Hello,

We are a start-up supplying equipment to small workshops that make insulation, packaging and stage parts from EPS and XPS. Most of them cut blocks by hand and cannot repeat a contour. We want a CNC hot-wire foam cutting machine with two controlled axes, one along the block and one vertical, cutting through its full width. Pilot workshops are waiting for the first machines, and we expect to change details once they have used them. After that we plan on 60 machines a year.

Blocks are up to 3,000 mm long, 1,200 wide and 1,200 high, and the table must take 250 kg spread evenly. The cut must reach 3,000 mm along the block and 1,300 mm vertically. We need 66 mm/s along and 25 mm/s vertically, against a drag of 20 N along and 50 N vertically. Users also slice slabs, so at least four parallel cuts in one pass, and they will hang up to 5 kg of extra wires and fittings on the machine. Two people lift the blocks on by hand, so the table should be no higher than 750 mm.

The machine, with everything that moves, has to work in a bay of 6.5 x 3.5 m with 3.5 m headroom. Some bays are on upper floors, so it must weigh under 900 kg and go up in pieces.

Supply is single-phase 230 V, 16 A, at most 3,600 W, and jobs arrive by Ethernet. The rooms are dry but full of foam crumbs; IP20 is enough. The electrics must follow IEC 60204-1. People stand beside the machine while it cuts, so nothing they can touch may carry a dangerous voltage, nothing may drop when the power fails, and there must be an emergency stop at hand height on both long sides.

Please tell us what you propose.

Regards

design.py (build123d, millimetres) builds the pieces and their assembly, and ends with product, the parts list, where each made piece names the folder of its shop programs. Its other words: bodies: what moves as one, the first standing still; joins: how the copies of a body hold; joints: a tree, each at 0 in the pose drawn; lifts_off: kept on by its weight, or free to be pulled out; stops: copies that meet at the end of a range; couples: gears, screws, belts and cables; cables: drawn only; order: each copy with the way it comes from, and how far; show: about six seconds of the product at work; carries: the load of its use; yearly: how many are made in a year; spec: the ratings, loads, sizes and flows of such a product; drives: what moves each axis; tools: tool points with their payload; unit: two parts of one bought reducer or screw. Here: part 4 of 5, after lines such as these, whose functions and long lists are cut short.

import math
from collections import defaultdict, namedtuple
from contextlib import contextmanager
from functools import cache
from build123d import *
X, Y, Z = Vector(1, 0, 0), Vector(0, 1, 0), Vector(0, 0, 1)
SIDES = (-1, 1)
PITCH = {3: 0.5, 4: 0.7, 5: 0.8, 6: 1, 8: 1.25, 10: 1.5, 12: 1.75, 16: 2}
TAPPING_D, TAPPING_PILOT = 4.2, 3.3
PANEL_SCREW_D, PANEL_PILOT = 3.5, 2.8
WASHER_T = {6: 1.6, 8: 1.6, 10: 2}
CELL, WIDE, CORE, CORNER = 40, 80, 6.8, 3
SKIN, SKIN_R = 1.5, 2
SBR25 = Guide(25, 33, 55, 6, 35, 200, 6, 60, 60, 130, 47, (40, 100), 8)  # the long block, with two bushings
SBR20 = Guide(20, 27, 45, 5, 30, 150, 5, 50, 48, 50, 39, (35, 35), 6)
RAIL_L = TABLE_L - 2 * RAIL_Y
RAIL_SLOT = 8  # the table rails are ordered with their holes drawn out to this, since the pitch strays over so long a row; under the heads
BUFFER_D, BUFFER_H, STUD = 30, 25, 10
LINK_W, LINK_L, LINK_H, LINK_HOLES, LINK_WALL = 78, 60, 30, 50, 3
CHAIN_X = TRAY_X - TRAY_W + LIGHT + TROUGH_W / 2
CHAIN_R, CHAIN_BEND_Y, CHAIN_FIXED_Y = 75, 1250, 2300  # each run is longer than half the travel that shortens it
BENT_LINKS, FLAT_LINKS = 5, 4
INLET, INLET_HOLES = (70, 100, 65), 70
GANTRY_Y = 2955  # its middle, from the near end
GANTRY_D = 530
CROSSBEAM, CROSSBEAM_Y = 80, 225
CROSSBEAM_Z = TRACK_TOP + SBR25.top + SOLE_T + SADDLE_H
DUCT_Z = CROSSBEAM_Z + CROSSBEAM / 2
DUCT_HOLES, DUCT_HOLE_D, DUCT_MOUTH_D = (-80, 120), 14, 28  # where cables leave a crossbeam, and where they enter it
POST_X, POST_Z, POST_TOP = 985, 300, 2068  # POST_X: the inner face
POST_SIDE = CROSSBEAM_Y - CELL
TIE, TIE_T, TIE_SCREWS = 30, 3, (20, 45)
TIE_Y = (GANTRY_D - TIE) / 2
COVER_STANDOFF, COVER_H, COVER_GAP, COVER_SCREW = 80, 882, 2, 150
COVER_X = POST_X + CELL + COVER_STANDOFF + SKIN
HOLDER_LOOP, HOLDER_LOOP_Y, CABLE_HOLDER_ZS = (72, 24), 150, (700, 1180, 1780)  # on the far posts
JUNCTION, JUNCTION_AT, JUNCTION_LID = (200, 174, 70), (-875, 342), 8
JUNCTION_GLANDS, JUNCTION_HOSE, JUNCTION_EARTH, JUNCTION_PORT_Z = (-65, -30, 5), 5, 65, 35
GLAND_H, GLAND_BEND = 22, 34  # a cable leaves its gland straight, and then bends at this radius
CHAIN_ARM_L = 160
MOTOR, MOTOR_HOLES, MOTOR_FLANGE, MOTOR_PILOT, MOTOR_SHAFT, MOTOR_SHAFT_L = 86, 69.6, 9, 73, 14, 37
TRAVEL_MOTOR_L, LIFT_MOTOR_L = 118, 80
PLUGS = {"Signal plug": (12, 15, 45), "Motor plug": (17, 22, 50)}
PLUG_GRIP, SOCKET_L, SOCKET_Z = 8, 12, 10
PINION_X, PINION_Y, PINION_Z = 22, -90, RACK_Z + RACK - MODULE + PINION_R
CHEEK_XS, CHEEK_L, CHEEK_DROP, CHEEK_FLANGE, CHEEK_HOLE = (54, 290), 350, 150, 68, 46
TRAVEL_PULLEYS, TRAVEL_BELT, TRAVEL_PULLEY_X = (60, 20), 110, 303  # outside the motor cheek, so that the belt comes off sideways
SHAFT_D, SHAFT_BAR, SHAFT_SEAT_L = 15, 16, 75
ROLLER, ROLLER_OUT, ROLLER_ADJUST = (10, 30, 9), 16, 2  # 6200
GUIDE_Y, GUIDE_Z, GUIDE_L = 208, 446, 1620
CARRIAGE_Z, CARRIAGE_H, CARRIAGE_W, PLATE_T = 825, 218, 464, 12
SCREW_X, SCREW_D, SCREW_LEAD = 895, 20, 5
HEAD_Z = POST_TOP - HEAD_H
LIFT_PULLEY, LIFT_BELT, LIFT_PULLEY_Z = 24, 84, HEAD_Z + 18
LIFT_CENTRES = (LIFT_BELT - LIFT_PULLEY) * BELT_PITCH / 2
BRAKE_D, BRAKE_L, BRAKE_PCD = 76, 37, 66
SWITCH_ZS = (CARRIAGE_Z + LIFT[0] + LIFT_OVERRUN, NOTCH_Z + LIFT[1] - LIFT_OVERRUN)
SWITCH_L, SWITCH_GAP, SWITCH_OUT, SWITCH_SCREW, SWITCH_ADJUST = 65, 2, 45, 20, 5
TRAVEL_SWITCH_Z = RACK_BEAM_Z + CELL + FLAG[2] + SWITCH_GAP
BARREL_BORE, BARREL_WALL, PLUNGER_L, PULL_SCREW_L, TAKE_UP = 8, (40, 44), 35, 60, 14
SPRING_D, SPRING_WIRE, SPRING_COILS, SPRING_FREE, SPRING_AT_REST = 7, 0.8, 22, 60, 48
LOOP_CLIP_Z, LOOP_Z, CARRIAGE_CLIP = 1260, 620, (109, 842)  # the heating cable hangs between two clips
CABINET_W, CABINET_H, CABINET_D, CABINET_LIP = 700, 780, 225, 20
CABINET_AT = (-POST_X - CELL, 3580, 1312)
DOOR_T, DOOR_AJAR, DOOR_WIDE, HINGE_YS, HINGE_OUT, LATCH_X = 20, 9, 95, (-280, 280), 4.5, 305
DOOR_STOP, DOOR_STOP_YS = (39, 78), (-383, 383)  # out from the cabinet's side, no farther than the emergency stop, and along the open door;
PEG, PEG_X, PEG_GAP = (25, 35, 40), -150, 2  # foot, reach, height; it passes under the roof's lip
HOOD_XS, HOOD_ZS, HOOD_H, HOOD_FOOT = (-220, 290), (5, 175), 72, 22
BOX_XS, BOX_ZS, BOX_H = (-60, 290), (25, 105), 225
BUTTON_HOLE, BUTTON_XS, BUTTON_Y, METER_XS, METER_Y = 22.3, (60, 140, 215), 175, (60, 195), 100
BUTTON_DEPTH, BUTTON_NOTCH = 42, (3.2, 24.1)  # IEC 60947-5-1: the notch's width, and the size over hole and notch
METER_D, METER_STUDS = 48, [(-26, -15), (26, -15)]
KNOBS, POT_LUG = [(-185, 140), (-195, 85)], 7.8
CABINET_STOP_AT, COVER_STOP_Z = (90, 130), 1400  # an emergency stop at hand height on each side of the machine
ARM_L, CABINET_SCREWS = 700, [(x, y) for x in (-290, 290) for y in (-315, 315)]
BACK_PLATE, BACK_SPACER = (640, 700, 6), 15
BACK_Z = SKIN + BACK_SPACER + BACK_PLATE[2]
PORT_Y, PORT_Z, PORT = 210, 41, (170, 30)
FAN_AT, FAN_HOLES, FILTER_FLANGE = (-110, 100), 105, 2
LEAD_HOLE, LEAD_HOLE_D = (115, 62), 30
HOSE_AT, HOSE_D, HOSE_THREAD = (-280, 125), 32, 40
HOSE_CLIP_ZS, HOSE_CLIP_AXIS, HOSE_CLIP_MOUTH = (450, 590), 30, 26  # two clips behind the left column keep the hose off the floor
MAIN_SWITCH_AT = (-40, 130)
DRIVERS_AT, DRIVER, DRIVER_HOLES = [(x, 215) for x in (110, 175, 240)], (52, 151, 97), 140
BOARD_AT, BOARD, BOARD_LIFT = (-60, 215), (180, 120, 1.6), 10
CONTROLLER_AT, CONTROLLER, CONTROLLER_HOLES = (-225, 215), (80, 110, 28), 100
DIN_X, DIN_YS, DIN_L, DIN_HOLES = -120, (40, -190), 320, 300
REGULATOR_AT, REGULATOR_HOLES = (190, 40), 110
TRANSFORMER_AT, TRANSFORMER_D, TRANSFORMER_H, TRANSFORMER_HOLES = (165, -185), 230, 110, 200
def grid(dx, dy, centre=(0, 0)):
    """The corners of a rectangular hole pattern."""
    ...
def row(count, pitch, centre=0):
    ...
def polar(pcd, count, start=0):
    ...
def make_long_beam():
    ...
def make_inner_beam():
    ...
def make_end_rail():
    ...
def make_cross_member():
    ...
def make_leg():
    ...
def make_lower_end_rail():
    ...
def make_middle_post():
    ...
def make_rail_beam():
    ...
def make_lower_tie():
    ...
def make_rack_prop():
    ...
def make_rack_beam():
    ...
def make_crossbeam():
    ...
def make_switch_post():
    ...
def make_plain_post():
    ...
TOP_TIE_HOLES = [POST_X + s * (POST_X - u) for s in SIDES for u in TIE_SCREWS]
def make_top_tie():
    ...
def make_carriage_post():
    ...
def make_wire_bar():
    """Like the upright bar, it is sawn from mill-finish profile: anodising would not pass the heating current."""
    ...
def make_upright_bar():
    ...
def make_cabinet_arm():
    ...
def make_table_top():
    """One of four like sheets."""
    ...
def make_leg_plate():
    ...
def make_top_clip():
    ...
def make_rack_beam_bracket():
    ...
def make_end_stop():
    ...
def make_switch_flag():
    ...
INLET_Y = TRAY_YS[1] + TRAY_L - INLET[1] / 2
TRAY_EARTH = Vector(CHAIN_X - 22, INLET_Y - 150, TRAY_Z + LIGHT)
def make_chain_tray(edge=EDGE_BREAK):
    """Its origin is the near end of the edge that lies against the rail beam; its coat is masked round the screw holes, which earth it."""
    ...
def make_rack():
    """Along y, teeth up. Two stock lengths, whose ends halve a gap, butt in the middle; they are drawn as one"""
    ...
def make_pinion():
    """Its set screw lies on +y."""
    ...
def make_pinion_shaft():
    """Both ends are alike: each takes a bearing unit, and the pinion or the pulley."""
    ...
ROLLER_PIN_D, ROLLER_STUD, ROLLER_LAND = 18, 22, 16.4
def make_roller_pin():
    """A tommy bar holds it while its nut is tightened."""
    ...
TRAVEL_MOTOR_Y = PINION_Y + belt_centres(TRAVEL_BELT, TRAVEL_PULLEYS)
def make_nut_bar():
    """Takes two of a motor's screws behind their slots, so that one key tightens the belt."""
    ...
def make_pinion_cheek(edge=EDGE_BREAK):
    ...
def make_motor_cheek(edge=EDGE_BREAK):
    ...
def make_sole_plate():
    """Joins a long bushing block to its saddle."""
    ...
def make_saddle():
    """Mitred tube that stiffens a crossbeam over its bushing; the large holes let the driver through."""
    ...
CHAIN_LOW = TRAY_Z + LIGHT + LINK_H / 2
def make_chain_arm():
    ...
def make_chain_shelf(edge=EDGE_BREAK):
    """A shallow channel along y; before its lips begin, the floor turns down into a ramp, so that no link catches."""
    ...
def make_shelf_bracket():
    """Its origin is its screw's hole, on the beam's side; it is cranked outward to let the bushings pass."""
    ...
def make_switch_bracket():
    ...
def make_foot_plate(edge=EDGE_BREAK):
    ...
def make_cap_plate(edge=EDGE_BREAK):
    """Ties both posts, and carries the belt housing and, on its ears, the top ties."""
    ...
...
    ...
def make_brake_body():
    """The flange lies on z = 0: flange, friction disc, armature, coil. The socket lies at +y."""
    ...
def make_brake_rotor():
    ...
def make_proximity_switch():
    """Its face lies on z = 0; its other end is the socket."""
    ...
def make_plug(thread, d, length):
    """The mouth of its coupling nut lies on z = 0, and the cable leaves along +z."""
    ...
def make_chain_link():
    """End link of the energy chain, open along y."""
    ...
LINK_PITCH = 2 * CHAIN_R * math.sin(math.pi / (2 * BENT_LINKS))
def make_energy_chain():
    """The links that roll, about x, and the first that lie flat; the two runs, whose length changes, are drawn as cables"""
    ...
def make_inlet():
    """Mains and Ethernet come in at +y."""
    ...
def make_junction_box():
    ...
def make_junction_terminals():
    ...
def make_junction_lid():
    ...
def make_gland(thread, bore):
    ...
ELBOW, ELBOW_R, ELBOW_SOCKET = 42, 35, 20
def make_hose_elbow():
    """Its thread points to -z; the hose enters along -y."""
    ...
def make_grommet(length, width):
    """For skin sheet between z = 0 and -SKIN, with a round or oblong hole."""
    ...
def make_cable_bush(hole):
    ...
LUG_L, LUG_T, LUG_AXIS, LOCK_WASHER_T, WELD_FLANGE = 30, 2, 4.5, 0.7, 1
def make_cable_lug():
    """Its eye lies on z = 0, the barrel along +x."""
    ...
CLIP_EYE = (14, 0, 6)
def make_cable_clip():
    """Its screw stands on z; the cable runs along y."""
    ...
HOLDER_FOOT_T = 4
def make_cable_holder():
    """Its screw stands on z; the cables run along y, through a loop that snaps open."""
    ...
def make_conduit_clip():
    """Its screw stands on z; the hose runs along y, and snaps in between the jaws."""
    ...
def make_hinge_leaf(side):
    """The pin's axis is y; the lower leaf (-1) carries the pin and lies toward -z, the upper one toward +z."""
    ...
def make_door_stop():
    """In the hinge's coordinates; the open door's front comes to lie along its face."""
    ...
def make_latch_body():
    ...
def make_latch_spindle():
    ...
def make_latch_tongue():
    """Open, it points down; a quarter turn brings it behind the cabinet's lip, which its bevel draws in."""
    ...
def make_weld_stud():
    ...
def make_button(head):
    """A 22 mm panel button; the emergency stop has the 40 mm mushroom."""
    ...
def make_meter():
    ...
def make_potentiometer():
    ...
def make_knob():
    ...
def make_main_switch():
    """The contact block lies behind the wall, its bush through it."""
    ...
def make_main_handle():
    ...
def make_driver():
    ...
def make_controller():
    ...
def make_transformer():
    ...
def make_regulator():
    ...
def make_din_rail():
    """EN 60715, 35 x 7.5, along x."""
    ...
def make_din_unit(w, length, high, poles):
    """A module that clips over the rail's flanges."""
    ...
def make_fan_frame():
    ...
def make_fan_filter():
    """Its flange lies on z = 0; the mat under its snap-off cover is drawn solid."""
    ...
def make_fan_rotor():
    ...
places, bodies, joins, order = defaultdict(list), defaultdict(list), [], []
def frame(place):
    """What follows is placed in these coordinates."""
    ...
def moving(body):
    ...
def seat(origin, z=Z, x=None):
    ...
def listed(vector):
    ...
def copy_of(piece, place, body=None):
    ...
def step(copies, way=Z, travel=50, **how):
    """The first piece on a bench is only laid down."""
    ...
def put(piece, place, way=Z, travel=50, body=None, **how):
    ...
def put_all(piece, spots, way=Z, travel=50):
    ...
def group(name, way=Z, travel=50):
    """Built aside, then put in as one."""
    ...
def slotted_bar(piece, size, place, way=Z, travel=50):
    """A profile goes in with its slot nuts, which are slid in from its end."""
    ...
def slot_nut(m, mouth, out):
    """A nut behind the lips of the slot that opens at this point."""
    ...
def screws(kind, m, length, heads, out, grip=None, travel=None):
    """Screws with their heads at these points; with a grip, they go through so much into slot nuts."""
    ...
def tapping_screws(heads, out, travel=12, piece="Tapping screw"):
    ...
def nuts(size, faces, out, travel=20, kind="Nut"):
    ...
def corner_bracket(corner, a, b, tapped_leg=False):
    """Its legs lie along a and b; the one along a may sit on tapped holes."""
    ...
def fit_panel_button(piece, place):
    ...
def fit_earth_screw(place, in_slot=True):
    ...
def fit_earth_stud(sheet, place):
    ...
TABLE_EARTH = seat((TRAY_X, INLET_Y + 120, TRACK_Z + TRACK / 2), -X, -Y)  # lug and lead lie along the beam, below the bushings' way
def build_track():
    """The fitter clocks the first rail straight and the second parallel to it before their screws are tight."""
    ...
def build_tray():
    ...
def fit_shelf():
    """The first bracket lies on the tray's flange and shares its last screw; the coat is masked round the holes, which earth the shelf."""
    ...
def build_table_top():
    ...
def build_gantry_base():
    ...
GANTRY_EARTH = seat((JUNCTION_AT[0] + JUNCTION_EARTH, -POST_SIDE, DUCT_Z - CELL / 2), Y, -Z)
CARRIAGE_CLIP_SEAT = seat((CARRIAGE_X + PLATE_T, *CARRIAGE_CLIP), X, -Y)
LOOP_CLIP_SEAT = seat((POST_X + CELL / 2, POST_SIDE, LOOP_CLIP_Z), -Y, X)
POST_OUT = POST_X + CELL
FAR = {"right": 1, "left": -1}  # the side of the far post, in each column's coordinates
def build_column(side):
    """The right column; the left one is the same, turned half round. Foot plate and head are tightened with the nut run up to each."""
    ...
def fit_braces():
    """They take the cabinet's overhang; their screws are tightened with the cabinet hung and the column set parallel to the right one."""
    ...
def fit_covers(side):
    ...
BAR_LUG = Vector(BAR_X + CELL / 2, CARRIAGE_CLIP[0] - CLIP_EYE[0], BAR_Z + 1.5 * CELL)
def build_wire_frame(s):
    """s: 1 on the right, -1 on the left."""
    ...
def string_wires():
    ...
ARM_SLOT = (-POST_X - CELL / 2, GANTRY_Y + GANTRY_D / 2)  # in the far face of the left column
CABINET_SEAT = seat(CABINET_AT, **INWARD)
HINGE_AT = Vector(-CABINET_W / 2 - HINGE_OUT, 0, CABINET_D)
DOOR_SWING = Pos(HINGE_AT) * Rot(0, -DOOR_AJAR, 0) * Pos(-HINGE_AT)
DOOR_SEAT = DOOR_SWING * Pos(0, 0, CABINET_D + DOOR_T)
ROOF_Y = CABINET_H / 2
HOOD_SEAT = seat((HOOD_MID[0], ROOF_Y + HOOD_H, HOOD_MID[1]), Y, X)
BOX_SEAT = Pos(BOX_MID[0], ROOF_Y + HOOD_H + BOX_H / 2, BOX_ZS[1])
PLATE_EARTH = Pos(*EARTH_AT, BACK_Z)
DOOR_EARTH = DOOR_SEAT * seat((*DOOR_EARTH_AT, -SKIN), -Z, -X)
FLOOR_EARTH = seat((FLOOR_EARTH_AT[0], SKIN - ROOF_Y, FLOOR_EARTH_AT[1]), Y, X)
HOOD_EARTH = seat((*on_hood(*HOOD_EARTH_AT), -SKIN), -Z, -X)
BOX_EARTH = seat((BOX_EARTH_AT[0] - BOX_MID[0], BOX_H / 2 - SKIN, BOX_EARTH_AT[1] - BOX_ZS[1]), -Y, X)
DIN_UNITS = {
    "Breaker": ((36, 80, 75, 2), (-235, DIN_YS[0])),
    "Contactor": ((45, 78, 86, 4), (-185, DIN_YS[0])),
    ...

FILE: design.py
def build_back_plate():
    put("Back plate", Pos(0, 0, BACK_Z - BACK_PLATE[2]))
    for piece, spots, offsets in (("Stepper driver", DRIVERS_AT, dict(dy=DRIVER_HOLES)), ("Motion controller", [CONTROLLER_AT], dict(dy=CONTROLLER_HOLES)), ("Heat regulator", [REGULATOR_AT], dict(dx=REGULATOR_HOLES))):
        put_all(piece, [Pos(*at, BACK_Z) for at in spots])
        screws("Button", 4, 10, [(*p, BACK_Z + 3) for at in spots for p in pair(at, **offsets)], Z)
    for y in DIN_YS:
        with group("din rail"):
            rail = put("DIN rail", Pos(DIN_X, y, BACK_Z))
            for piece, (size, at) in DIN_UNITS.items():
                if at[1] == y:
                    joins.append([put(piece, Pos(*at, BACK_Z), X, DIN_X + DIN_L / 2 - at[0] + size[0]), rail, "clamp"])
    screws("Button", 4, 8, [(*p, BACK_Z + 1) for p in DIN_SCREWS], Z)
    put("Heating transformer", Pos(*TRANSFORMER_AT, BACK_Z))
    screws("Button", 6, 10, [(*p, BACK_Z + 3) for p in TRANSFORMER_SCREWS], Z)
    put_all("Board stand-off", [Pos(*p, BACK_Z) for p in BOARD_POSTS], Z, 10)
    put("Interface board", Pos(*BOARD_AT, BACK_Z + BOARD_LIFT))
    screws("Cap", 3, 6, [(*p, BACK_Z + BOARD_LIFT + BOARD[2]) for p in BOARD_POSTS], Z)
    fit_earth_screw(PLATE_EARTH, in_slot=False)


def build_hood():
    with frame(HOOD_SEAT):
        fit_earth_stud(put("Fan hood", Location()), HOOD_EARTH)
        put("Lead grommet", Pos(*on_hood(*LEAD_HOLE), 0), Z, 10)
        for at in [Pos(*on_hood(*p), 0) for p in KNOBS]:
            with frame(at):
                pot = put("Potentiometer", Location(), -Z, 25)
                nuts("7x0.75", [(0, 0, 0)], Z)
                joins.append([put("Knob", Location(), Z, 20), pot, "press"])
    with frame(BOX_SEAT):
        with group("box", Y):
            fit_earth_stud(put("Button box", Location()), BOX_EARTH)
    tapping_screws([(x, ROOF_Y + HOOD_H + SKIN, z) for x, z in BOX_SCREWS], Y)
    with frame(BOX_SEAT):
        for piece, x in zip(("Emergency stop", "Start button", "Heat button"), BUTTON_XS):
            fit_panel_button(piece, Pos(*on_box(x, BUTTON_Y), 0))
        for piece, x in zip(("Voltmeter", "Ammeter"), METER_XS):
            put(piece, Pos(*on_box(x, METER_Y), 0))
            nuts(3, [(*on_box(x + u, METER_Y + v), -SKIN) for u, v in METER_STUDS], -Z)
        put("Button box lid", Pos(0, 0, -BOX_SIZE[1]), -Z, 25)
        for s in SIDES:
            tapping_screws([(s * BOX_SIZE[0] / 2, y, LID_SCREW_Z - BOX_SIZE[1]) for y in LID_SCREW_YS], s * X)


def build_shell():
    shell = put("Cabinet shell", Location())
    for piece, s in (("Cabinet roof", 1), ("Cabinet floor", -1)):
        joins.append([put(piece, Pos(0, s * ROOF_Y, 0), s * Y, 30), shell, "weld"])
    for y in HINGE_YS:
        joins.append([put("Hinge pin leaf", Pos(HINGE_AT + Y * y), -X), shell, "weld"])
    for y in DOOR_STOP_YS:
        joins.append([put("Door stop", Pos(HINGE_AT + Y * y), -X), shell, "weld"])
    fit_earth_stud("Cabinet floor-1", FLOOR_EARTH)
    put("Port grommet", seat((CABINET_W / 2, PORT_Y, PORT_Z), X, Y), X, 10)
    put("Lead grommet", seat((LEAD_HOLE[0], ROOF_Y, LEAD_HOLE[1]), Y), Y, 10)
    with frame(seat((HOSE_AT[0], -ROOF_Y, HOSE_AT[1]), -Y, X)):
        put("Hose elbow", Location(), Z, 15)
        nuts("40x1.5", [(0, 0, -SKIN)], -Z)
    with frame(seat((FAN_AT[0], ROOF_Y - SKIN, FAN_AT[1]), -Y, X)):
        inward = Location((0, 0, 25), (180, 0, 0))  # it blows toward its struts, into the cabinet
        step([copy_of("Fan frame", inward), copy_of("Fan rotor", inward)])
        put("Fan filter", seat((0, 0, -SKIN), -Z, X), -Z)
        screws("Cap", 4, 35, [(u, v, -SKIN - FILTER_FLANGE) for u, v in grid(FAN_HOLES, FAN_HOLES)], -Z)
        nuts(4, [(u, v, 25) for u, v in grid(FAN_HOLES, FAN_HOLES)], Z, kind="Insert nut")
    with group("hood", Y):
        build_hood()
    tapping_screws([(x, ROOF_Y + SKIN, z) for x, z in HOOD_SCREWS], Y)


def build_door():
    with frame(DOOR_SEAT):
        door = put("Cabinet door", Location())
        joins.append([put("Door peg", seat((PEG_X, ROOF_Y - CABINET_LIP - PEG_GAP - PEG[2] / 2, -SKIN), -Z, X), -Z), door, "weld"])
    with frame(DOOR_SWING):
        for y in HINGE_YS:
            joins.append([put("Hinge socket leaf", Pos(HINGE_AT + Y * y), -X), door, "weld"])
    with frame(DOOR_SEAT * Pos(LATCH_X, 0, 0)):
        step([copy_of("Latch body", Location()), copy_of("Latch spindle", Location(), "latch")])
        nuts("22x1", [(0, 0, -SKIN)], -Z, 30)
        put("Latch tongue", Location(), -Z, 20, "latch")
    fit_earth_stud(door, DOOR_EARTH)


def build_cabinet():
    x, y = ARM_SLOT
    for z in row(2, 2 * CABINET_SCREWS[-1][1] - CELL, CABINET_AT[2]):
        slotted_bar("Cabinet arm", (WIDE, CELL, ARM_L), seat((x, y, z), Y, Z), Y)
        for s in SIDES:
            corner_bracket((x, y, z + s * CELL), Y, s * Z)
    put_all("Conduit clip", [seat((x, y, z), Y, X) for z in HOSE_CLIP_ZS], Y)
    screws("Cap", 6, 14, [(x, y + HOLDER_FOOT_T, z) for z in HOSE_CLIP_ZS], Y, HOLDER_FOOT_T, 2 * HOSE_CLIP_AXIS)
    with frame(CABINET_SEAT):
        with group("cabinet", Z, 100):
            build_shell()
        for at in CABINET_SCREWS:
            slot_nut(8, (*at, 0), Z)
        put_all("Cabinet stand-off", [Pos(*p, SKIN) for p in CABINET_SCREWS], Z, CABINET_D + 15)
        with group("back plate", Z, CABINET_D):
            build_back_plate()
        screws("Cap", 8, 16, [(*p, BACK_Z) for p in CABINET_SCREWS], Z, travel=CABINET_D + 15)
        fit_panel_button("Emergency stop", seat((-CABINET_W / 2, *CABINET_STOP_AT), -X, -Y))
        with frame(seat((-CABINET_W / 2, *MAIN_SWITCH_AT), -X, -Y)):
            put("Main switch", Location(), -Z, 60)
            nuts("22x1", [(0, 0, 0)], Z, 30)
            put("Main switch handle", Location(), Z, 30)
        with moving("door"), group("door", Y, 25):
            build_door()


GANTRY_SEAT = Pos(0, GANTRY_Y, 0)
COLUMNS = {"right": GANTRY_SEAT, "left": GANTRY_SEAT * Rot(0, 0, 180)}


def build_machine():
    build_track()
    build_tray()
    fit_shelf()
    with moving("gantry"), frame(GANTRY_SEAT):
        build_gantry_base()
    build_table_top()
    with moving("gantry"):
        for side, place in COLUMNS.items():
            with frame(place):
                build_column(side)
        with frame(GANTRY_SEAT):
            with moving("carriages"):
                for s in SIDES:
                    build_wire_frame(s)
            for s in SIDES:
                put("Top tie", seat((-POST_X, s * TIE_Y, POST_TOP - TIE / 2), X, Z), s * Y)
                screws("Cap", 6, 14, [(u - POST_X, s * TIE_Y, POST_TOP - TIE_T) for u in TOP_TIE_HOLES], -Z, travel=TIE + 14)
        build_cabinet()
        with frame(COLUMNS["left"]):
            fit_braces()
        for side, place in COLUMNS.items():
            with frame(place):
                fit_covers(side)
    with moving("carriages"), frame(GANTRY_SEAT):
        string_wires()


build_machine()


# ---------------------------------------------------------------- Cables
# 230 V, 16 A: inlet, energy chain, junction box, hose, main switch, C16 breaker. The contactor feeds the 48 V supply and the heat.
#   Earth runs beside it to the back plate; tray, table, gantry, cabinet, door, hood, button box and both supplies have their own leads.
#   The junction box is all-insulated, and needs none.
# 48 V, 10 A: the motor supply feeds three drivers; each drives a 6 A stepper through 4 x 1 mm2 and a plug (travel, left lift, right lift).
# 0 to 24 V, 40 A, isolated from earth: regulator, transformer, current transformer and 40 A fuse feed the left wire frame through 16 mm2;
#   the current passes legs, anchor pins, wires, eyes, springs and barrels, and returns from the right frame. A wire of 5.5 ohm
#   takes 3.5 A at 19 V for 300 C, and 4.4 A at 24 V for fast cuts; however many are strung, the regulator holds the sum to 40 A,
#   under the winding's 43 A. The frames are bare, which IEC 60204-1 allows to 25 V, so the leads lie on the transformer's 24 V tap;
#   its higher taps, for thin wires on a machine behind an interlocked fence, are capped and not drawn
# 24 V, 5 A: the control supply feeds the safety relay and the interface board, which switches both brakes (0.63 A each),
#   runs the fan (0.16 A), enables the regulator, and reads six proximity switches, the heat button and the speed knob.
#   Each brake and switch has a plug. Motor and switch leads are screened, and their screens are earthed at the back plate.
# 5 V, 1 A: made on the interface board, for the motion controller and the drivers' nine step, direction and enable inputs (14 mA each).
# Three emergency stops lie in series: on the button box, in the cabinet's far side and in the right column's cover. Each opens
#   the safety relay: the contactor drops, motors and heat go off, and the brakes close. Start resets it.
# Black and grey cables hold all the cores of what they reach, and end on the first of its terminals
# The leads into the hood are cut 150 longer than drawn, so that it can be lifted to change the filter's mat

cables = []
CORD, BLUE, BROWN, RED, SIGNAL, EARTH = "black rubber", "#2a55a8 plastic", "#6b4226 plastic", "#b02a22 plastic", "grey plastic", "#7fae2e plastic"
MAINS_D, DATA_D, EARTH_D, BOND_D, MOTOR_D, HEAT_D, BRAKE_LEAD_D, SENSOR_D = 11, 6, 6, 4, 8, 8, 5, 4


def on(body, place, *points):
    plane = Plane(place)
    return [(body, plane.from_local_coords(Vector(p))) for p in points]


def in_cabinet(*points):
    return on("gantry", CABINET_SEAT, *points)


def on_gantry(*points):
    return on("gantry", GANTRY_SEAT, *points)


def in_column(side, *points):
    return on("gantry", COLUMNS[side], *points)


def rounded(corners, radius):
    """Points and directions along these corners, each of them rounded."""
    spans = [b[1] - a[1] for a, b in zip(corners, corners[1:])]
    ways = [span.normalized() for span in spans]
    room = [span.length if k in (0, len(spans) - 1) else span.length / 2 for k, span in enumerate(spans)]
    through = [(*corners[0], ways[0])]
    for k, (body, corner) in enumerate(corners[1:-1]):
        back = min(radius * math.tan(math.radians(ways[k].get_angle(ways[k + 1])) / 2), room[k], room[k + 1])
        through += [(body, corner - ways[k] * back, ways[k]), (body, corner + ways[k + 1] * back, ways[k + 1])]
    return through + [(*corners[-1], ways[-1])]


def lay(d, finish, through):
    kept = [b for a, b in zip([None, *through], through) if a is None or (b[1] - a[1]).length > 0.5]
    cables.append({"d": d, "finish": finish, "through": [[body, listed(point), listed(way)] for body, point, way in kept]})


def lead(d, finish, corners, radius=None):
    lay(d, finish, rounded(corners, radius or 4 * d))


# Terminals on the back plate
HARNESS_Z = 180
HOOD_LEADS = polar(18, 9)  # places in the grommet to the hood


def din_terminal(unit, pole, end):
    (w, length, high, poles), (x, y) = DIN_UNITS[unit]
    return Vector(row(poles, w / poles, x)[pole], y + end * 0.375 * length, BACK_Z + high - 19)


def driver_terminal(k, pole):
    return Vector(DRIVERS_AT[k][0] + 11 - DRIVER[0] / 2, row(12, 9, DRIVERS_AT[k][1])[pole], BACK_Z + DRIVER[2] - 3)


def regulator_terminal(i, j):
    return Vector(REGULATOR_AT[0] + 13 * i, REGULATOR_AT[1] + 22 * j, BACK_Z + 72)


def transformer_terminal(pole):
    return Vector(row(4, 22, TRANSFORMER_AT[0])[pole], TRANSFORMER_AT[1] + 75, BACK_Z + TRANSFORMER_H + 12)


def plug(name):
    """In the connector that stands on the board."""
    return Vector(BOARD_AT[0] + BOARD_PLUGS[name][0], BOARD_AT[1] + BOARD_PLUGS[name][1], BACK_Z + BOARD_LIFT + BOARD[2] + 8)


def lug_end(place, on_stud=False):
    """The last run of an earth lead, into its lug."""
    z = WELD_FLANGE * on_stud + LOCK_WASHER_T + LUG_AXIS
    return [Plane(place).from_local_coords(Vector(LUG_L + u, 0, z)) for u in (20, 0)]


def raised(terminal, to, d):
    """Up from a terminal into the harness, and across to above another place; runs lie square where the bends have room."""
    level = HARNESS_Z + len(cables) % 4 * 8
    square = min(abs(to[0] - terminal.X), abs(to[1] - terminal.Y)) > 8 * d
    return in_cabinet(terminal, (terminal.X, terminal.Y, level), *[(terminal.X, to[1], level)] * square, (to[0], to[1], level))


def jumper(d, finish, a, b):
    lead(d, finish, raised(a, tuple(b), d) + in_cabinet(b))


LAYER = 5.5  # the cables to the columns lie in two layers, so far each side of the port's middle


def to_port(terminal, d, offset, layer):
    """Out through the cabinet's side; in the left column it arrives at the height that this returns."""
    y, x = PORT_Y + offset, CABINET_W / 2 - 50 + layer * LAYER
    return raised(terminal, (x, y), d) + in_cabinet((x, y, PORT_Z + layer * LAYER)), CABINET_AT[2] + y


def to_hood(terminal, d, offset):
    """Up through the roof, into the hood."""
    x, y, z = LEAD_HOLE[0] + offset[0], ROOF_Y - 55, LEAD_HOLE[1] + offset[1]
    return raised(terminal, (x, y), d) + in_cabinet((x, y, z)), x, z


# From the inlet through the energy chain to the junction box, and on through the hose
CHAIN_HIGH = CHAIN_LOW + 2 * CHAIN_R
CHAIN_END_Y = GANTRY_Y - GANTRY_D / 2 - CHAIN_ARM_L
JUNCTION_Y = -GANTRY_D / 2 - JUNCTION_PORT_Z
ELBOW_AT = Plane(CABINET_SEAT).from_local_coords(Vector(HOSE_AT[0], -ROOF_Y - ELBOW, HOSE_AT[1]))
LOW_ELBOW_AT = Vector(JUNCTION_AT[0] + JUNCTION_HOSE, GANTRY_Y + JUNCTION_Y, JUNCTION_AT[1] - JUNCTION[1] / 2 - ELBOW)
HOSE_X, HOSE_R = -1025, 180
HOSE_RISE = [(ARM_SLOT[0], ARM_SLOT[1] + HOSE_CLIP_AXIS, z) for z in (LOW_ELBOW_AT.Z, HOSE_CLIP_ZS[0], 765)]
HOSE_WAY = [*HOSE_RISE, (-1330, 3430, 795), (-1715, 3450, 825), (-1715, 3890, 830), (-1400, 3890, 840)]


def chain_way(x):
    return on("chain bend", Location(), (x, CHAIN_BEND_Y, CHAIN_LOW), (x, CHAIN_BEND_Y, CHAIN_HIGH))


def hose_way(u=0):
    """From elbow to elbow, so far beside the hose's middle."""
    low, high = (at - X * (ELBOW_R + ELBOW_SOCKET) for at in (LOW_ELBOW_AT + Y * u, ELBOW_AT - Y * u))
    corners = [low, (HOSE_X + u, low.Y, low.Z), *[Vector(p) + X * u for p in HOSE_WAY[:-2]], *[Vector(p) - Y * u for p in HOSE_WAY[-2:]], high - X * 100, high]
    way = rounded(on("gantry", Location(), *corners), HOSE_R)
    return [("gantry", low + X * ELBOW_SOCKET, -X), *way, ("gantry", high + X * ELBOW_SOCKET, X)]


def build_supply_cables():
    bend = CHAIN_BEND_Y + CHAIN_R
    for x in row(2, LINK_W - LINK_H, CHAIN_X):  # the energy chain's two runs, as side bands without links
        for body, z, start, end in (("table", CHAIN_LOW, bend + FLAT_LINKS * LINK_PITCH, CHAIN_FIXED_Y), ("gantry", CHAIN_HIGH, bend, CHAIN_END_Y)):
            lead(LINK_H - 2 * LINK_WALL, CORD, on("chain bend", Location(), (x, start, z)) + on(body, Location(), (x, end + 5, z)))
    lay(HOSE_D, CORD, hose_way())
    inside = Vector(HOSE_AT[0], -ROOF_Y + 90, HOSE_AT[1])
    switch = Vector(SKIN + 60 - CABINET_W / 2, *MAIN_SWITCH_AT)
    network = Vector(CONTROLLER_AT[0] - 20, CONTROLLER_AT[1] - 32, BACK_Z + CONTROLLER[2])
    earth = lug_end(PLATE_EARTH)[-1]
    ends = [
        (MAINS_D, CORD, -6, [(-240, -200, 130), (-240, switch.Y, switch.Z), switch]),
        (DATA_D, CORD, 4, [(network.X, -200, HARNESS_Z), (network.X, network.Y, HARNESS_Z), network]),
        (EARTH_D, EARTH, 10, [(-225, -200, 90), (-225, earth.Y, 90), (-225, earth.Y, earth.Z), earth]),
    ]
    mouth = JUNCTION_AT[1] + JUNCTION[1] / 2 + GLAND_H
    over = mouth + GLAND_BEND
    for k, (d, finish, u, end) in enumerate(ends):
        x, gland = CHAIN_X + u, JUNCTION_AT[0] + JUNCTION_GLANDS[k]
        rise = on_gantry((x, JUNCTION_Y - 20, CHAIN_HIGH), (x, JUNCTION_Y - 20, over), (gland, JUNCTION_Y, over), (gland, JUNCTION_Y, mouth))
        to_gland = rounded(on("table", Location(), (x, INLET_Y - INLET[1] / 2, CHAIN_LOW)) + chain_way(x) + rise, CHAIN_R)
        lay(d, finish, [*to_gland, ("gantry", Vector(gland, GANTRY_Y + JUNCTION_Y, JUNCTION_AT[1] + 15), -Z)])
        low, high = LOW_ELBOW_AT + Y * (u - 2), ELBOW_AT - Y * (u - 2)
        out_of_box = on("gantry", Location(), (low.X, low.Y, JUNCTION_AT[1] - 15), low, low - X * ELBOW_R)
        into_cabinet = on("gantry", Location(), high - X * ELBOW_R, high) + in_cabinet(inside + X * (u - 2), *end)
        lay(d, finish, rounded(out_of_box, ELBOW_R) + hose_way(u - 2) + rounded(into_cabinet, HOSE_R))
    for pole, (finish, v) in enumerate(((BROWN, 14), (BLUE, -14))):
        top = din_terminal("Breaker", pole, 1)
        lead(6, finish, in_cabinet(switch + Y * v, switch + (40 + 18 * pole, v, 0), switch + (40 + 18 * pole, v, 65), (top.X, top.Y, switch.Z + 65), top))


def build_earth_leads():
    lug = lug_end(GANTRY_EARTH)[-1]
    lead(EARTH_D, EARTH, on_gantry((lug.X, JUNCTION_Y, JUNCTION_AT[1] - 15), (lug.X, JUNCTION_Y, 205), (lug.X, lug.Y, 205), lug))
    lug = lug_end(seat(TRAY_EARTH, Z, Y))[-1]
    lead(BOND_D, EARTH, on("table", Location(), lug, (lug.X, INLET_Y - INLET[1] / 2, lug.Z)))
    before, lug = lug_end(TABLE_EARTH)
    inlet = Vector(CHAIN_X + INLET[0] / 2, INLET_Y, lug.Z)
    beside = inlet + X * 13
    lead(BOND_D, EARTH, on("table", Location(), inlet, beside, beside + Y * (INLET[1] / 2), before, lug))
    earths = [din_terminal("Terminal block", pole, end) for end in (-1, 1) for pole in range(4)]
    before, lug = lug_end(PLATE_EARTH)
    lead(BOND_D, EARTH, raised(earths[0], tuple(before), BOND_D) + in_cabinet(before, lug))
    before, lug = lug_end(DOOR_EARTH, True)
    lead(BOND_D, EARTH, raised(earths[1], (-225, -110), BOND_D) + in_cabinet((-325, -250, 170)) + on("door", CABINET_SEAT, before + (0, -40, -50), before, lug))
    before, lug = lug_end(FLOOR_EARTH, True)
    lead(BOND_D, EARTH, raised(earths[2], (before.X, before.Y + 60), BOND_D) + in_cabinet(before + Y * 30, before, lug))
    for terminal, supply in zip(earths[3:], ("Motor supply", "Control supply")):
        jumper(BOND_D, EARTH, terminal, din_terminal(supply, 0, -1))
    for terminal, place, offset in zip(earths[5:], (HOOD_SEAT * HOOD_EARTH, BOX_SEAT * BOX_EARTH), HOOD_LEADS):
        way, x, z = to_hood(terminal, BOND_D, offset)
        before, lug = lug_end(place, True)
        lead(BOND_D, EARTH, way + in_cabinet((x, before.Y - 40, z), before, lug))


def build_cabinet_wiring():
    mains = ((0, BROWN), (1, BLUE))
    for d, finish, a, b in (
        *[(6, finish, din_terminal("Breaker", pole, -1), din_terminal("Contactor", pole, 1)) for pole, finish in mains],
        *[(4, finish, din_terminal("Breaker", pole, -1), din_terminal("Control supply", 2 - pole, -1)) for pole, finish in mains],
        *[(4, finish, din_terminal("Contactor", pole, -1), din_terminal("Motor supply", 2 - pole, -1)) for pole, finish in mains],
        (6, BROWN, din_terminal("Contactor", 0, -1), regulator_terminal(-1, 1)),
        (6, BROWN, regulator_terminal(-1, -1), transformer_terminal(1)),
        (6, BLUE, din_terminal("Contactor", 1, -1), transformer_terminal(0)),
        (HEAT_D, RED, transformer_terminal(2), din_terminal("Current transformer", 1, -1)),
        (HEAT_D, RED, din_terminal("Current transformer", 0, -1), din_terminal("Terminal block", 10, -1)),
        (HEAT_D, RED, transformer_terminal(3), din_terminal("Terminal block", 11, -1)),
        *[(4, finish, din_terminal("Motor supply", 2 * pole + k // 2, 1), driver_terminal(k, pole)) for k in range(3) for pole, finish in enumerate((RED, BLUE))],
        (5, SIGNAL, din_terminal("Control supply", 0, 1), plug("supply")),
        (4, SIGNAL, din_terminal("Control supply", 1, 1), din_terminal("Safety relay", 0, -1)),
        (4, SIGNAL, din_terminal("Safety relay", 1, -1), din_terminal("Contactor", 3, 1)),
        (4, SIGNAL, din_terminal("Safety relay", 2, 1), plug("safety")),
        (4, SIGNAL, din_terminal("Safety relay", 2, -1), din_terminal("Terminal block", 6, -1)),
        (4, SIGNAL, plug("heat"), regulator_terminal(1, 1)),
        *[(5, SIGNAL, plug(f"driver {k + 1}"), driver_terminal(k, 10)) for k in range(3)],
        (6, SIGNAL, plug("controller"), Vector(CONTROLLER_AT[0] + CONTROLLER[0] / 2 - 9.5, CONTROLLER_AT[1], BACK_Z + CONTROLLER[2])),
    ):
        jumper(d, finish, a, b)
    fan = Vector(FAN_AT[0] + 55, ROOF_Y - SKIN - 25, FAN_AT[1] + 35)
    lead(3, CORD, raised(plug("fan"), (fan.X, fan.Y - 40), 3) + in_cabinet(fan - Y * 40, fan))
    stop = Vector(BUTTON_DEPTH - CABINET_W / 2, *CABINET_STOP_AT)
    lead(SENSOR_D, SIGNAL, raised(din_terminal("Terminal block", 6, 1), (stop.X + 30, stop.Y), SENSOR_D) + in_cabinet(stop + X * 30, stop))
    hood = ROOF_Y + HOOD_H
    backs = [(x, hood + BUTTON_Y, BOX_ZS[1] - BUTTON_DEPTH) for x in BUTTON_XS] + [(u, hood + METER_Y, BOX_ZS[1] - 42) for x in METER_XS for u in row(2, 20, x)]
    sources = [din_terminal("Safety relay", 0, 1), din_terminal("Safety relay", 1, 1), plug("panel")]
    sources += [din_terminal("Terminal block", 8 + k, 1) for k in range(2)]  # bridged from the heating terminals through 1 A fuses
    sources += [din_terminal("Current transformer", k, 1) for k in range(2)]
    for source, back, offset in zip(sources, backs, HOOD_LEADS[2:]):
        way, x, z = to_hood(source, SENSOR_D, offset)
        lead(SENSOR_D, SIGNAL, way + in_cabinet((x, hood + 25, z), (back[0], back[1] - 40, BOX_ZS[0] + 15), (*back[:2], BOX_ZS[0] + 15), back))
    for source, (u, v), offset in zip((regulator_terminal(1, -1), plug("panel") + X * 5), KNOBS, ((0, -1.5), (0, 1.5))):
        way, x, z = to_hood(source, 3, offset)
        lead(3, SIGNAL, way + in_cabinet((x, ROOF_Y + 25, z), (u, ROOF_Y + 25, v), (u, hood - SKIN - 9, v)))

def build_column_cables():
    """Each cable has a lane (y, layer) through the holders on the far posts; those that cross have a place (u, v) in the crossbeam's void."""
    behind, lanes, top = POST_OUT + PORT_Z, row(7, 10, HOLDER_LOOP_Y), CABLE_HOLDER_ZS[-1] + 40
    signal_out, motor_out = (PLUGS[piece][2] - PLUG_GRIP for piece in ("Signal plug", "Motor plug"))

    def in_lane(side, y, layer, z):
        return in_column(side, (behind + layer * LAYER, FAR[side] * y, z))

    def into_left_column(terminal, d, y, layer, above=0):
        way, z = to_port(terminal, d, above or lanes[0] - y, layer)
        return way + in_lane("left", y, layer, z)

    def into_crossbeam(terminal, d, y, layer, u, v):
        return into_left_column(terminal, d, y, layer) + in_lane("left", y, layer, DUCT_Z + v) + in_lane("left", CROSSBEAM_Y + u, layer, DUCT_Z + v)

    def into_right_column(terminal, d, y, layer, u, v, to=None):
        return into_crossbeam(terminal, d, y, layer, u, v) + in_lane("right", CROSSBEAM_Y + u, layer, DUCT_Z + v) + in_lane("right", to or y, layer, DUCT_Z + v)

    motor = Vector(SCREW_X + LIFT_CENTRES, MOTOR / 2 + SOCKET_L + motor_out, HEAD_Z + SOCKET_Z - LIFT_MOTOR_L)
    brake = Vector(SCREW_X, -BRAKE_D / 2 - SOCKET_L - signal_out, CROSSBEAM_Z - PLATE_T - BRAKE_L + SOCKET_Z)
    low, high = (Vector(POST_X - SBR20.top + SWITCH_GAP + SWITCH_L + signal_out, SWITCH_OUT - POST_SIDE, z) for z in SWITCH_ZS)
    clip, carried = (Plane(place).from_local_coords(Vector(CLIP_EYE)) for place in (LOOP_CLIP_SEAT, CARRIAGE_CLIP_SEAT))
    lug = BAR_LUG + (LUG_AXIS, 0, -LUG_L)
    for k, side in enumerate(("left", "right")):
        source = driver_terminal(k + 1, 3)
        way = into_right_column(source, MOTOR_D, lanes[4], -1, 4, 7) if k else into_left_column(source, MOTOR_D, lanes[4], -1, 45)
        lead(MOTOR_D, CORD, way + in_lane(side, lanes[4], -1, top) + in_column(side, motor + (0, 35, -70), motor + Y * 35, motor))
        source, layer = plug(f"{side} brake"), -1 + 2 * k
        way = into_right_column(source, BRAKE_LEAD_D, lanes[0], layer, 0, 0, -lanes[0]) if k else into_left_column(source, BRAKE_LEAD_D, lanes[0], layer)
        lead(BRAKE_LEAD_D, CORD, way + in_column(side, (behind + layer * LAYER, -lanes[0], brake.Z), (brake.X, -lanes[0], brake.Z), brake))
        source = plug(f"switch {2 * k + 1}")
        way = into_right_column(source, SENSOR_D, lanes[5], -1, 9.5, -2.5, low.Y) if k else into_left_column(source, SENSOR_D, -low.Y, -1)
        lead(SENSOR_D, CORD, way + in_column(side, (behind - LAYER, low.Y, low.Z), low))
        source, y = plug(f"switch {2 * k + 2}"), lanes[5] if k else -high.Y
        way = into_right_column(source, SENSOR_D, y, 1, 9.5, 2.5) if k else into_left_column(source, SENSOR_D, y, 1, 30)
        lead(SENSOR_D, CORD, way + in_lane(side, y, 1, top) + in_column(side, (behind, high.Y, top + 50), (behind, high.Y, high.Z), high))
        source = din_terminal("Terminal block", 10 + k, 1)
        if k:
            way = into_right_column(source, HEAT_D, lanes[1], 1, 4, -7) + in_lane(side, lanes[1], 1, clip.Z + 70) + in_column(side, clip + Z * 70)
        else:
            way = into_left_column(source, HEAT_D, -lanes[1], 1, 15) + in_column(side, clip + Z * 120)
        loop = in_column(side, clip, (clip.X, clip.Y, LOOP_Z), (carried.X, carried.Y, LOOP_Z))
        lead(HEAT_D, CORD, way + loop + on("carriages", COLUMNS[side], carried, (carried.X, lug.Y, lug.Z - 32), lug - Z * 32, lug))
    stop = Vector(COVER_X - BUTTON_DEPTH, 0, COVER_STOP_Z)  # its contact block clips off the button, which stays in the cover
    way = into_right_column(din_terminal("Terminal block", 7, 1), SENSOR_D, lanes[2], 1, 5, 0)
    lead(SENSOR_D, CORD, way + in_lane("right", lanes[2], 1, stop.Z) + in_column("right", stop - X * 35, stop))
    socket = Vector(CHEEK_XS[1] - TRAVEL_MOTOR_L + SOCKET_Z, TRAVEL_MOTOR_Y - motor.Y, PINION_Z)
    way = into_crossbeam(driver_terminal(0, 3), MOTOR_D, lanes[3], 1, -8, 0)
    lead(MOTOR_D, CORD, way + on_gantry((DUCT_HOLES[1], CROSSBEAM_Y - 8, DUCT_Z), (DUCT_HOLES[1], socket.Y - 35, DUCT_Z), socket - Y * 35, socket))
    tail = TRAVEL_SWITCH_Z + SWITCH_L + signal_out
    for n, s in enumerate(SIDES):
        x, y = DUCT_HOLES[0], s * (GANTRY_D / 2 + SWITCH_OUT)
        way = into_crossbeam(plug(f"switch {n + 5}"), SENSOR_D, lanes[6], s, -5, s * 8.5)
        lead(SENSOR_D, CORD, way + on_gantry((x, CROSSBEAM_Y - 5, DUCT_Z + s * 3), (x, y, DUCT_Z + s * 3), (x, y, tail + 20), (0, y, tail + 20), (0, y, tail)))


build_supply_cables()
build_earth_leads()
build_cabinet_wiring()
build_column_cables()


def copies(piece, part):
    return [place * part for place in places[piece]]


if __name__ == "__main__":
    assembly = Compound(children=[
        *copies("Lower end rail", make_lower_end_rail()),  # Lower end rail
        *copies("Middle post", make_middle_post()),  # Middle post
        *copies("Corner bracket", make_corner_bracket()),  # Corner bracket
        *copies("Leg", make_leg()),  # Leg
        *copies("Leg plate", make_leg_plate()),  # Leg plate
        *copies("Foot pad", make_foot_pad()),  # Foot pad
        *copies("Foot stud", make_foot_stud()),  # Foot stud
        *copies("End rail", make_end_rail()),  # End rail
        *copies("Rail beam", make_rail_beam()),  # Rail beam
        *copies("Travel rail", make_round_rail(SBR25, RAIL_L, RAIL_SLOT)),  # Travel rail
        *copies("Lower tie", make_lower_tie()),  # Lower tie
        *copies("Rack prop", make_rack_prop()),  # Rack prop
        *copies("Rack beam", make_rack_beam()),  # Rack beam
        *copies("Travel bushing", make_bushing(SBR25)),  # Travel bushing
        *copies("Rack beam bracket", make_rack_beam_bracket()),  # Rack beam bracket
        *copies("Switch flag", make_switch_flag()),  # Switch flag
        *copies("Rack", make_rack()),  # Rack
        *copies("End stop", make_end_stop()),  # End stop
        *copies("Buffer", make_buffer()),  # Buffer
        *copies("Chain tray", make_chain_tray()),  # Chain tray
        *copies("Earth lock washer", make_sleeve(6.4, 11, LOCK_WASHER_T)),  # Earth lock washer
        *copies("Earth lug", make_cable_lug()),  # Earth lug
        *copies("Chain end link", make_chain_link()),  # Chain end link
        *copies("Energy chain", make_energy_chain()),  # Energy chain
        *copies("Mains inlet", make_inlet()),  # Mains inlet
        *copies("Chain shelf", make_chain_shelf()),  # Chain shelf
        *copies("Shelf bracket", make_shelf_bracket()),  # Shelf bracket
        *copies("Sole plate", make_sole_plate()),  # Sole plate
        *copies("Saddle", make_saddle()),  # Saddle
        *copies("Crossbeam", make_crossbeam()),  # Crossbeam
        *copies("Cable bush", make_cable_bush(DUCT_HOLE_D)),  # Cable bush
        *copies("Switch bracket", make_switch_bracket()),  # Switch bracket
        *copies("Travel switch", make_proximity_switch()),  # Travel switch
        *copies("Signal plug", make_plug(*PLUGS["Signal plug"])),  # Signal plug
        *copies("Motor plug", make_plug(*PLUGS["Motor plug"])),  # Motor plug
        *copies("Pinion cheek", make_pinion_cheek()),  # Pinion cheek
        *copies("Bearing unit housing", make_unit_housing()),  # Bearing unit housing
        *copies("Bearing unit ring", make_unit_ring()),  # Bearing unit ring
        *copies("Pinion shaft", make_pinion_shaft()),  # Pinion shaft
        *copies("Pinion", make_pinion()),  # Pinion
        *copies("Key 5x20", make_key(5, 20)),  # Key 5x20
        *copies("Pinion pulley", make_pulley(TRAVEL_PULLEYS[0], SHAFT_D, 1, BIG_PULLEY_PHASE)),  # Pinion pulley
        *copies("Motor cheek", make_motor_cheek()),  # Motor cheek
        *copies("Travel motor", make_motor(TRAVEL_MOTOR_L)),  # Travel motor
        *copies("Travel motor shaft", make_motor_shaft(TRAVEL_MOTOR_L)),  # Travel motor shaft
        *copies("Nut bar", make_nut_bar()),  # Nut bar
        *copies("Travel motor pulley", make_pulley(TRAVEL_PULLEYS[1], MOTOR_SHAFT, 2, SMALL_PULLEY_PHASE)),  # Travel motor pulley
        *copies("Travel belt", make_belt(TRAVEL_BELT, TRAVEL_PULLEYS)),  # Travel belt
        *copies("Roller pin", make_roller_pin()),  # Roller pin
        *copies("Roller inner ring", make_bearing_ring(True, ROLLER, ROLLER_LAND)),  # Roller inner ring
        *copies("Roller outer ring", make_bearing_ring(False, ROLLER, ROLLER_LAND)),  # Roller outer ring
        *copies("Roller clip", make_e_clip()),  # Roller clip
        *copies("Chain arm", make_chain_arm()),  # Chain arm
        *copies("Junction box", make_junction_box()),  # Junction box
        *copies("Junction terminals", make_junction_terminals()),  # Junction terminals
        *copies("Cable gland", make_gland(20, 12)),  # Cable gland
        *copies("Junction lid", make_junction_lid()),  # Junction lid
        *copies("Long beam", make_long_beam()),  # Long beam
        *copies("End cap 40x160", make_end_cap(160)),  # End cap 40x160
        *copies("Inner beam", make_inner_beam()),  # Inner beam
        *copies("Cross member", make_cross_member()),  # Cross member
        *copies("Top clip", make_top_clip()),  # Top clip
        *copies("Table top", make_table_top()),  # Table top
        *copies("Switch post", make_switch_post()),  # Switch post
        *copies("Lift rail", make_round_rail(SBR20, GUIDE_L)),  # Lift rail
        *copies("Buffer post", make_buffer_post()),  # Buffer post
        *copies("Plain post", make_plain_post()),  # Plain post
        *copies("Duct bush", make_cable_bush(DUCT_MOUTH_D)),  # Duct bush
        *copies("Lift switch", make_proximity_switch()),  # Lift switch
        *copies("Carriage plate", make_carriage_plate()),  # Carriage plate
        *copies("Lift bushing", make_bushing(SBR20)),  # Lift bushing
        *copies("Carriage post", make_carriage_post()),  # Carriage post
        *copies("End cap 40x80", make_end_cap(80)),  # End cap 40x80
        *copies("Cable clip", make_cable_clip()),  # Cable clip
        *copies("Cable holder", make_cable_holder()),  # Cable holder
        *copies("Foot plate", make_foot_plate()),  # Foot plate
        *copies("Ball screw", make_ball_screw()),  # Ball screw
        *copies("Ball nut", make_ball_nut()),  # Ball nut
        *copies("Foot bearing inner ring", make_bearing_ring(True)),  # Foot bearing inner ring
        *copies("Foot bearing outer ring", make_bearing_ring(False)),  # Foot bearing outer ring
        *copies("Nut housing", make_nut_housing()),  # Nut housing
        *copies("Bearing cartridge", make_bearing_cartridge()),  # Bearing cartridge
        *copies("Thrust bearing inner ring", make_bearing_ring(True)),  # Thrust bearing inner ring
        *copies("Thrust bearing outer ring", make_bearing_ring(False)),  # Thrust bearing outer ring
        *copies("Belt housing", make_belt_housing()),  # Belt housing
        *copies("Bearing spacer", make_bearing_spacer()),  # Bearing spacer
        *copies("Bearing lock nut", make_lock_nut()),  # Bearing lock nut
        *copies("Key 4x20", make_key(4, 20)),  # Key 4x20
        *copies("Screw pulley", make_pulley(LIFT_PULLEY, 12, 1)),  # Screw pulley
        *copies("Lift motor", make_motor(LIFT_MOTOR_L)),  # Lift motor
        *copies("Lift motor shaft", make_motor_shaft(LIFT_MOTOR_L)),  # Lift motor shaft
        *copies("Lift motor pulley", make_pulley(LIFT_PULLEY, MOTOR_SHAFT, 2)),  # Lift motor pulley
        *copies("Lift belt", make_belt(LIFT_BELT, (LIFT_PULLEY, LIFT_PULLEY))),  # Lift belt
        *copies("Key 3x10", make_key(3, 10)),  # Key 3x10
        *copies("Brake body", make_brake_body()),  # Brake body
        *copies("Brake rotor", make_brake_rotor()),  # Brake rotor
        *copies("Cap plate", make_cap_plate()),  # Cap plate
        *copies("Belt lid", make_belt_lid()),  # Belt lid
        *copies("Wire bar", make_wire_bar()),  # Wire bar
        *copies("Upright bar", make_upright_bar()),  # Upright bar
        *copies("Holder leg", make_holder_leg()),  # Holder leg
        *copies("Anchor pin", make_anchor_pin()),  # Anchor pin
        *copies("Heating lug", make_cable_lug()),  # Heating lug
        *copies("Insulator", make_insulator()),  # Insulator
        *copies("Spring barrel", make_spring_barrel()),  # Spring barrel
        *copies("Wire eye", make_wire_eye()),  # Wire eye
        *copies("Idle spring", make_wire_spring(SPRING_AT_REST)),  # Idle spring
        *copies("Strung spring", make_wire_spring(SPRING_AT_REST - TAKE_UP)),  # Strung spring
        *copies("Top tie", make_top_tie()),  # Top tie
        *copies("Column brace", make_column_brace()),  # Column brace
        *copies("Cover stand-off", make_standoff(6, 10, COVER_STANDOFF, STUD, 13.2)),  # Cover stand-off
        *copies("Column cover", make_column_cover()),  # Column cover
        *copies("Ported cover", make_ported_cover()),  # Ported cover
        *copies("Stop cover", make_stop_cover()),  # Stop cover
        *copies("Port grommet", make_grommet(*PORT)),  # Port grommet
        *copies("Cabinet arm", make_cabinet_arm()),  # Cabinet arm
        *copies("Conduit clip", make_conduit_clip()),  # Conduit clip
        *copies("Cabinet shell", make_cabinet_shell()),  # Cabinet shell
        *copies("Cabinet roof", make_cabinet_roof()),  # Cabinet roof
        *copies("Cabinet floor", make_cabinet_floor()),  # Cabinet floor
        *copies("Hinge pin leaf", make_hinge_leaf(-1)),  # Hinge pin leaf
        *copies("Door stop", make_door_stop()),  # Door stop
        *copies("Earth stud", make_weld_stud()),  # Earth stud
        *copies("Lead grommet", make_grommet(LEAD_HOLE_D, LEAD_HOLE_D)),  # Lead grommet
        *copies("Hose elbow", make_hose_elbow()),  # Hose elbow
        *copies("Fan frame", make_fan_frame()),  # Fan frame
        *copies("Fan rotor", make_fan_rotor()),  # Fan rotor
        *copies("Fan filter", make_fan_filter()),  # Fan filter
        *copies("Fan hood", make_fan_hood()),  # Fan hood
        *copies("Potentiometer", make_potentiometer()),  # Potentiometer
        *copies("Knob", make_knob()),  # Knob
        *copies("Button box", make_button_box()),  # Button box
        *copies("Emergency stop", make_button(40)),  # Emergency stop
        *copies("Start button", make_button(22)),  # Start button
        *copies("Heat button", make_button(22)),  # Heat button
        *copies("Voltmeter", make_meter()),  # Voltmeter
        *copies("Ammeter", make_meter()),  # Ammeter
        *copies("Button box lid", make_button_box_lid()),  # Button box lid
        *copies("Cabinet stand-off", make_standoff(8, 13, BACK_SPACER, 12, 11.5)),  # Cabinet stand-off
        *copies("Back plate", make_back_plate()),  # Back plate
        *copies("Stepper driver", make_driver()),  # Stepper driver
        *copies("Motion controller", make_controller()),  # Motion controller
        *copies("Heat regulator", make_regulator()),  # Heat regulator
        *copies("DIN rail", make_din_rail()),  # DIN rail
        *copies("Breaker", make_din_unit(*DIN_UNITS["Breaker"][0])),  # Breaker
        *copies("Contactor", make_din_unit(*DIN_UNITS["Contactor"][0])),  # Contactor
        *copies("Safety relay", make_din_unit(*DIN_UNITS["Safety relay"][0])),  # Safety relay
        *copies("Terminal block", make_din_unit(*DIN_UNITS["Terminal block"][0])),  # Terminal block
        *copies("Motor supply", make_din_unit(*DIN_UNITS["Motor supply"][0])),  # Motor supply
        *copies("Control supply", make_din_unit(*DIN_UNITS["Control supply"][0])),  # Control supply
        *copies("Current transformer", make_din_unit(*DIN_UNITS["Current transformer"][0])),  # Current transformer
        *copies("Heating transformer", make_transformer()),  # Heating transformer
        *copies("Board stand-off", make_standoff(3, 5.5, BOARD_LIFT, 6, 6.6)),  # Board stand-off
        *copies("Interface board", make_interface_board()),  # Interface board
        *copies("Main switch", make_main_switch()),  # Main switch
        *copies("Main switch handle", make_main_handle()),  # Main switch handle
        *copies("Cabinet door", make_cabinet_door()),  # Cabinet door
        *copies("Door peg", make_door_peg()),  # Door peg
        *copies("Hinge socket leaf", make_hinge_leaf(1)),  # Hinge socket leaf
        *copies("Latch body", make_latch_body()),  # Latch body
        *copies("Latch spindle", make_latch_spindle()),  # Latch spindle
        *copies("Latch tongue", make_latch_tongue()),  # Latch tongue
        *copies("Hot wire", make_hot_wire()),  # Hot wire
        *copies("Button screw M4x8", make_button_screw(4, 8)),  # Button screw M4x8
        *copies("Button screw M4x10", make_button_screw(4, 10)),  # Button screw M4x10
        *copies("Button screw M5x12", make_button_screw(5, 12)),  # Button screw M5x12
        *copies("Button screw M5x25", make_button_screw(5, 25)),  # Button screw M5x25
        *copies("Button screw M6x10", make_button_screw(6, 10)),  # Button screw M6x10
        *copies("Button screw M6x12", make_button_screw(6, 12)),  # Button screw M6x12
        *copies("Cap screw M3x6", make_cap_screw(3, 6)),  # Cap screw M3x6
        *copies("Cap screw M4x16", make_cap_screw(4, 16)),  # Cap screw M4x16
        *copies("Cap screw M4x35", make_cap_screw(4, 35)),  # Cap screw M4x35
        *copies("Cap screw M4x45", make_cap_screw(4, 45)),  # Cap screw M4x45
        *copies("Cap screw M4x60", make_cap_screw(4, 60)),  # Cap screw M4x60
        *copies("Cap screw M5x14", make_cap_screw(5, 14)),  # Cap screw M5x14
        *copies("Cap screw M6x14", make_cap_screw(6, 14)),  # Cap screw M6x14
        *copies("Cap screw M6x16", make_cap_screw(6, 16)),  # Cap screw M6x16
        *copies("Cap screw M6x20", make_cap_screw(6, 20)),  # Cap screw M6x20
        *copies("Cap screw M6x22", make_cap_screw(6, 22)),  # Cap screw M6x22
        *copies("Cap screw M6x25", make_cap_screw(6, 25)),  # Cap screw M6x25
        *copies("Cap screw M6x30", make_cap_screw(6, 30)),  # Cap screw M6x30
        *copies("Cap screw M6x60", make_cap_screw(6, 60)),  # Cap screw M6x60
        *copies("Cap screw M8x16", make_cap_screw(8, 16)),  # Cap screw M8x16
        *copies("Cap screw M8x22", make_cap_screw(8, 22)),  # Cap screw M8x22
        *copies("Cap screw M8x30", make_cap_screw(8, 30)),  # Cap screw M8x30
        *copies("Cap screw M8x40", make_cap_screw(8, 40)),  # Cap screw M8x40
        *copies("Cap screw M8x60", make_cap_screw(8, 60)),  # Cap screw M8x60
        *copies("Cap screw M8x100", make_cap_screw(8, 100)),  # Cap screw M8x100
        *copies("Hex screw M10x35", make_hex_screw(10, 35)),  # Hex screw M10x35
        *copies("Insert nut M4", make_insert_nut(4)),  # Insert nut M4
        *copies("Insert nut M5", make_insert_nut(5)),  # Insert nut M5
        *copies("Insert nut M10", make_insert_nut(10)),  # Insert nut M10
        *copies("Nut M3", make_nut(3)),  # Nut M3
        *copies("Nut M6", make_nut(6)),  # Nut M6
        *copies("Nut M7x0.75", make_nut(7)),  # Nut M7x0.75
        *copies("Nut M12x1", make_nut(12)),  # Nut M12x1
        *copies("Nut M16", make_nut(16)),  # Nut M16
        *copies("Nut M22x1", make_nut(22)),  # Nut M22x1
        *copies("Nut M40x1.5", make_nut(40)),  # Nut M40x1.5
        *copies("Panel screw", make_tapping_screw(PANEL_SCREW_D)),  # Panel screw
        *copies("Set screw M5x6", make_set_screw(5, 6)),  # Set screw M5x6
        *copies("Set screw M6x6", make_set_screw(6, 6)),  # Set screw M6x6
        *copies("Set screw M6x16", make_set_screw(6, 16)),  # Set screw M6x16
        *copies("Slot nut M6", make_slot_nut(6)),  # Slot nut M6
        *copies("Slot nut M8", make_slot_nut(8)),  # Slot nut M8
        *copies("Sunk screw M6x20", make_sunk_screw(6, 20)),  # Sunk screw M6x20
        *copies("Sunk screw M8x35", make_sunk_screw(8, 35)),  # Sunk screw M8x35
        *copies("Sunk screw M8x60", make_sunk_screw(8, 60)),  # Sunk screw M8x60
        *copies("Sunk screw M8x80", make_sunk_screw(8, 80)),  # Sunk screw M8x80
        *copies("Tapping screw", make_tapping_screw(TAPPING_D)),  # Tapping screw
        *copies("Washer M6", make_sleeve(6.4, 12, WASHER_T[6])),  # Washer M6
        *copies("Washer M8", make_sleeve(8.4, 16, WASHER_T[8])),  # Washer M8
        *copies("Washer M10", make_sleeve(10.5, 20, WASHER_T[10])),  # Washer M10
    ])

# ---------------------------------------------------------------- The product

PROFILE, PLATE, SHEET, STEEL = "aluminium 6063-T6", "aluminium 6061-T6", "steel DC01", "mild steel S235"
LAMINATE = "phenolic laminate"
BRIGHT, ORANGE, GREY, DARK, ZINC, BLACK = "aluminium", "#e8913f paint", "#b9b9bc paint", "#55565c paint", "zinc steel", "black plastic"

MADE = [
    (PROFILE, BRIGHT, ["Long beam", "Inner beam", "End rail", "Cross member", "Leg", "Lower end rail", "Middle post", "Rail beam", "Lower tie", "Rack prop", "Rack beam"]),
    (PROFILE, BRIGHT, ["Crossbeam", "Switch post", "Plain post", "Top tie", "Carriage post", "Wire bar", "Upright bar", "Cabinet arm", "Holder leg", "Column brace"]),
    (PLATE, BRIGHT, ["Leg plate", "Sole plate", "Foot plate", "Cap plate", "Carriage plate", "Belt housing", "Nut housing", "Bearing cartridge", "Buffer post", "End stop", "Back plate"]),
    (LAMINATE, "#b8923c plastic", ["Table top"]),
    (LAMINATE, "#4a3428 plastic", ["Insulator"]),
    (STEEL, ZINC, ["Rack beam bracket", "Nut bar", "Switch flag"]),
    (STEEL, DARK, ["Saddle", "Pinion cheek", "Motor cheek"]),
    (STEEL, GREY, ["Door stop"]),
    (SHEET, ZINC, ["Top clip", "Switch bracket", "Belt lid"]),
    (SHEET, DARK, ["Chain arm", "Chain tray", "Chain shelf", "Shelf bracket"]),
    (SHEET, ORANGE, ["Column cover", "Ported cover", "Stop cover"]),
    (SHEET, GREY, ["Cabinet shell", "Cabinet roof", "Cabinet floor", "Cabinet door", "Door peg", "Fan hood", "Button box", "Button box lid"]),
    ("steel C45", "blackened steel", ["Bearing spacer", "Pinion shaft", "Roller pin"]),
    ("brass C360", "nickel", ["Anchor pin", "Spring barrel", "Wire eye"]),
    ("spring steel", "steel", ["Idle spring", "Strung spring"]),
    ("FR4", "green plastic", ["Interface board"]),
]
pieces = {name: {"folder": name.lower().replace(" ", "_"), "material": material, "finish": finish} for material, finish, names in MADE for name in names}


def thread(male, d, start, end, pitch=None):
    return {"male": male, "d": d, "pitch": pitch or PITCH[d], "from": listed(Vector(start)), "to": listed(Vector(end))}


def outer(d, z0, z1, pitch=None, at=(0, 0)):
    return [thread(True, d, (*at, z0), (*at, z1), pitch)]


def inner(d, z0, z1, pitch=None, at=((0, 0),)):
    return [thread(False, d, (*p, z0), (*p, z1), pitch) for p in at]


def threads_of(bores):
    return [thread(False, b.tap, b.at, b.at + b.along * b.tap_depth, b.pitch) for b in bores if b.tap]
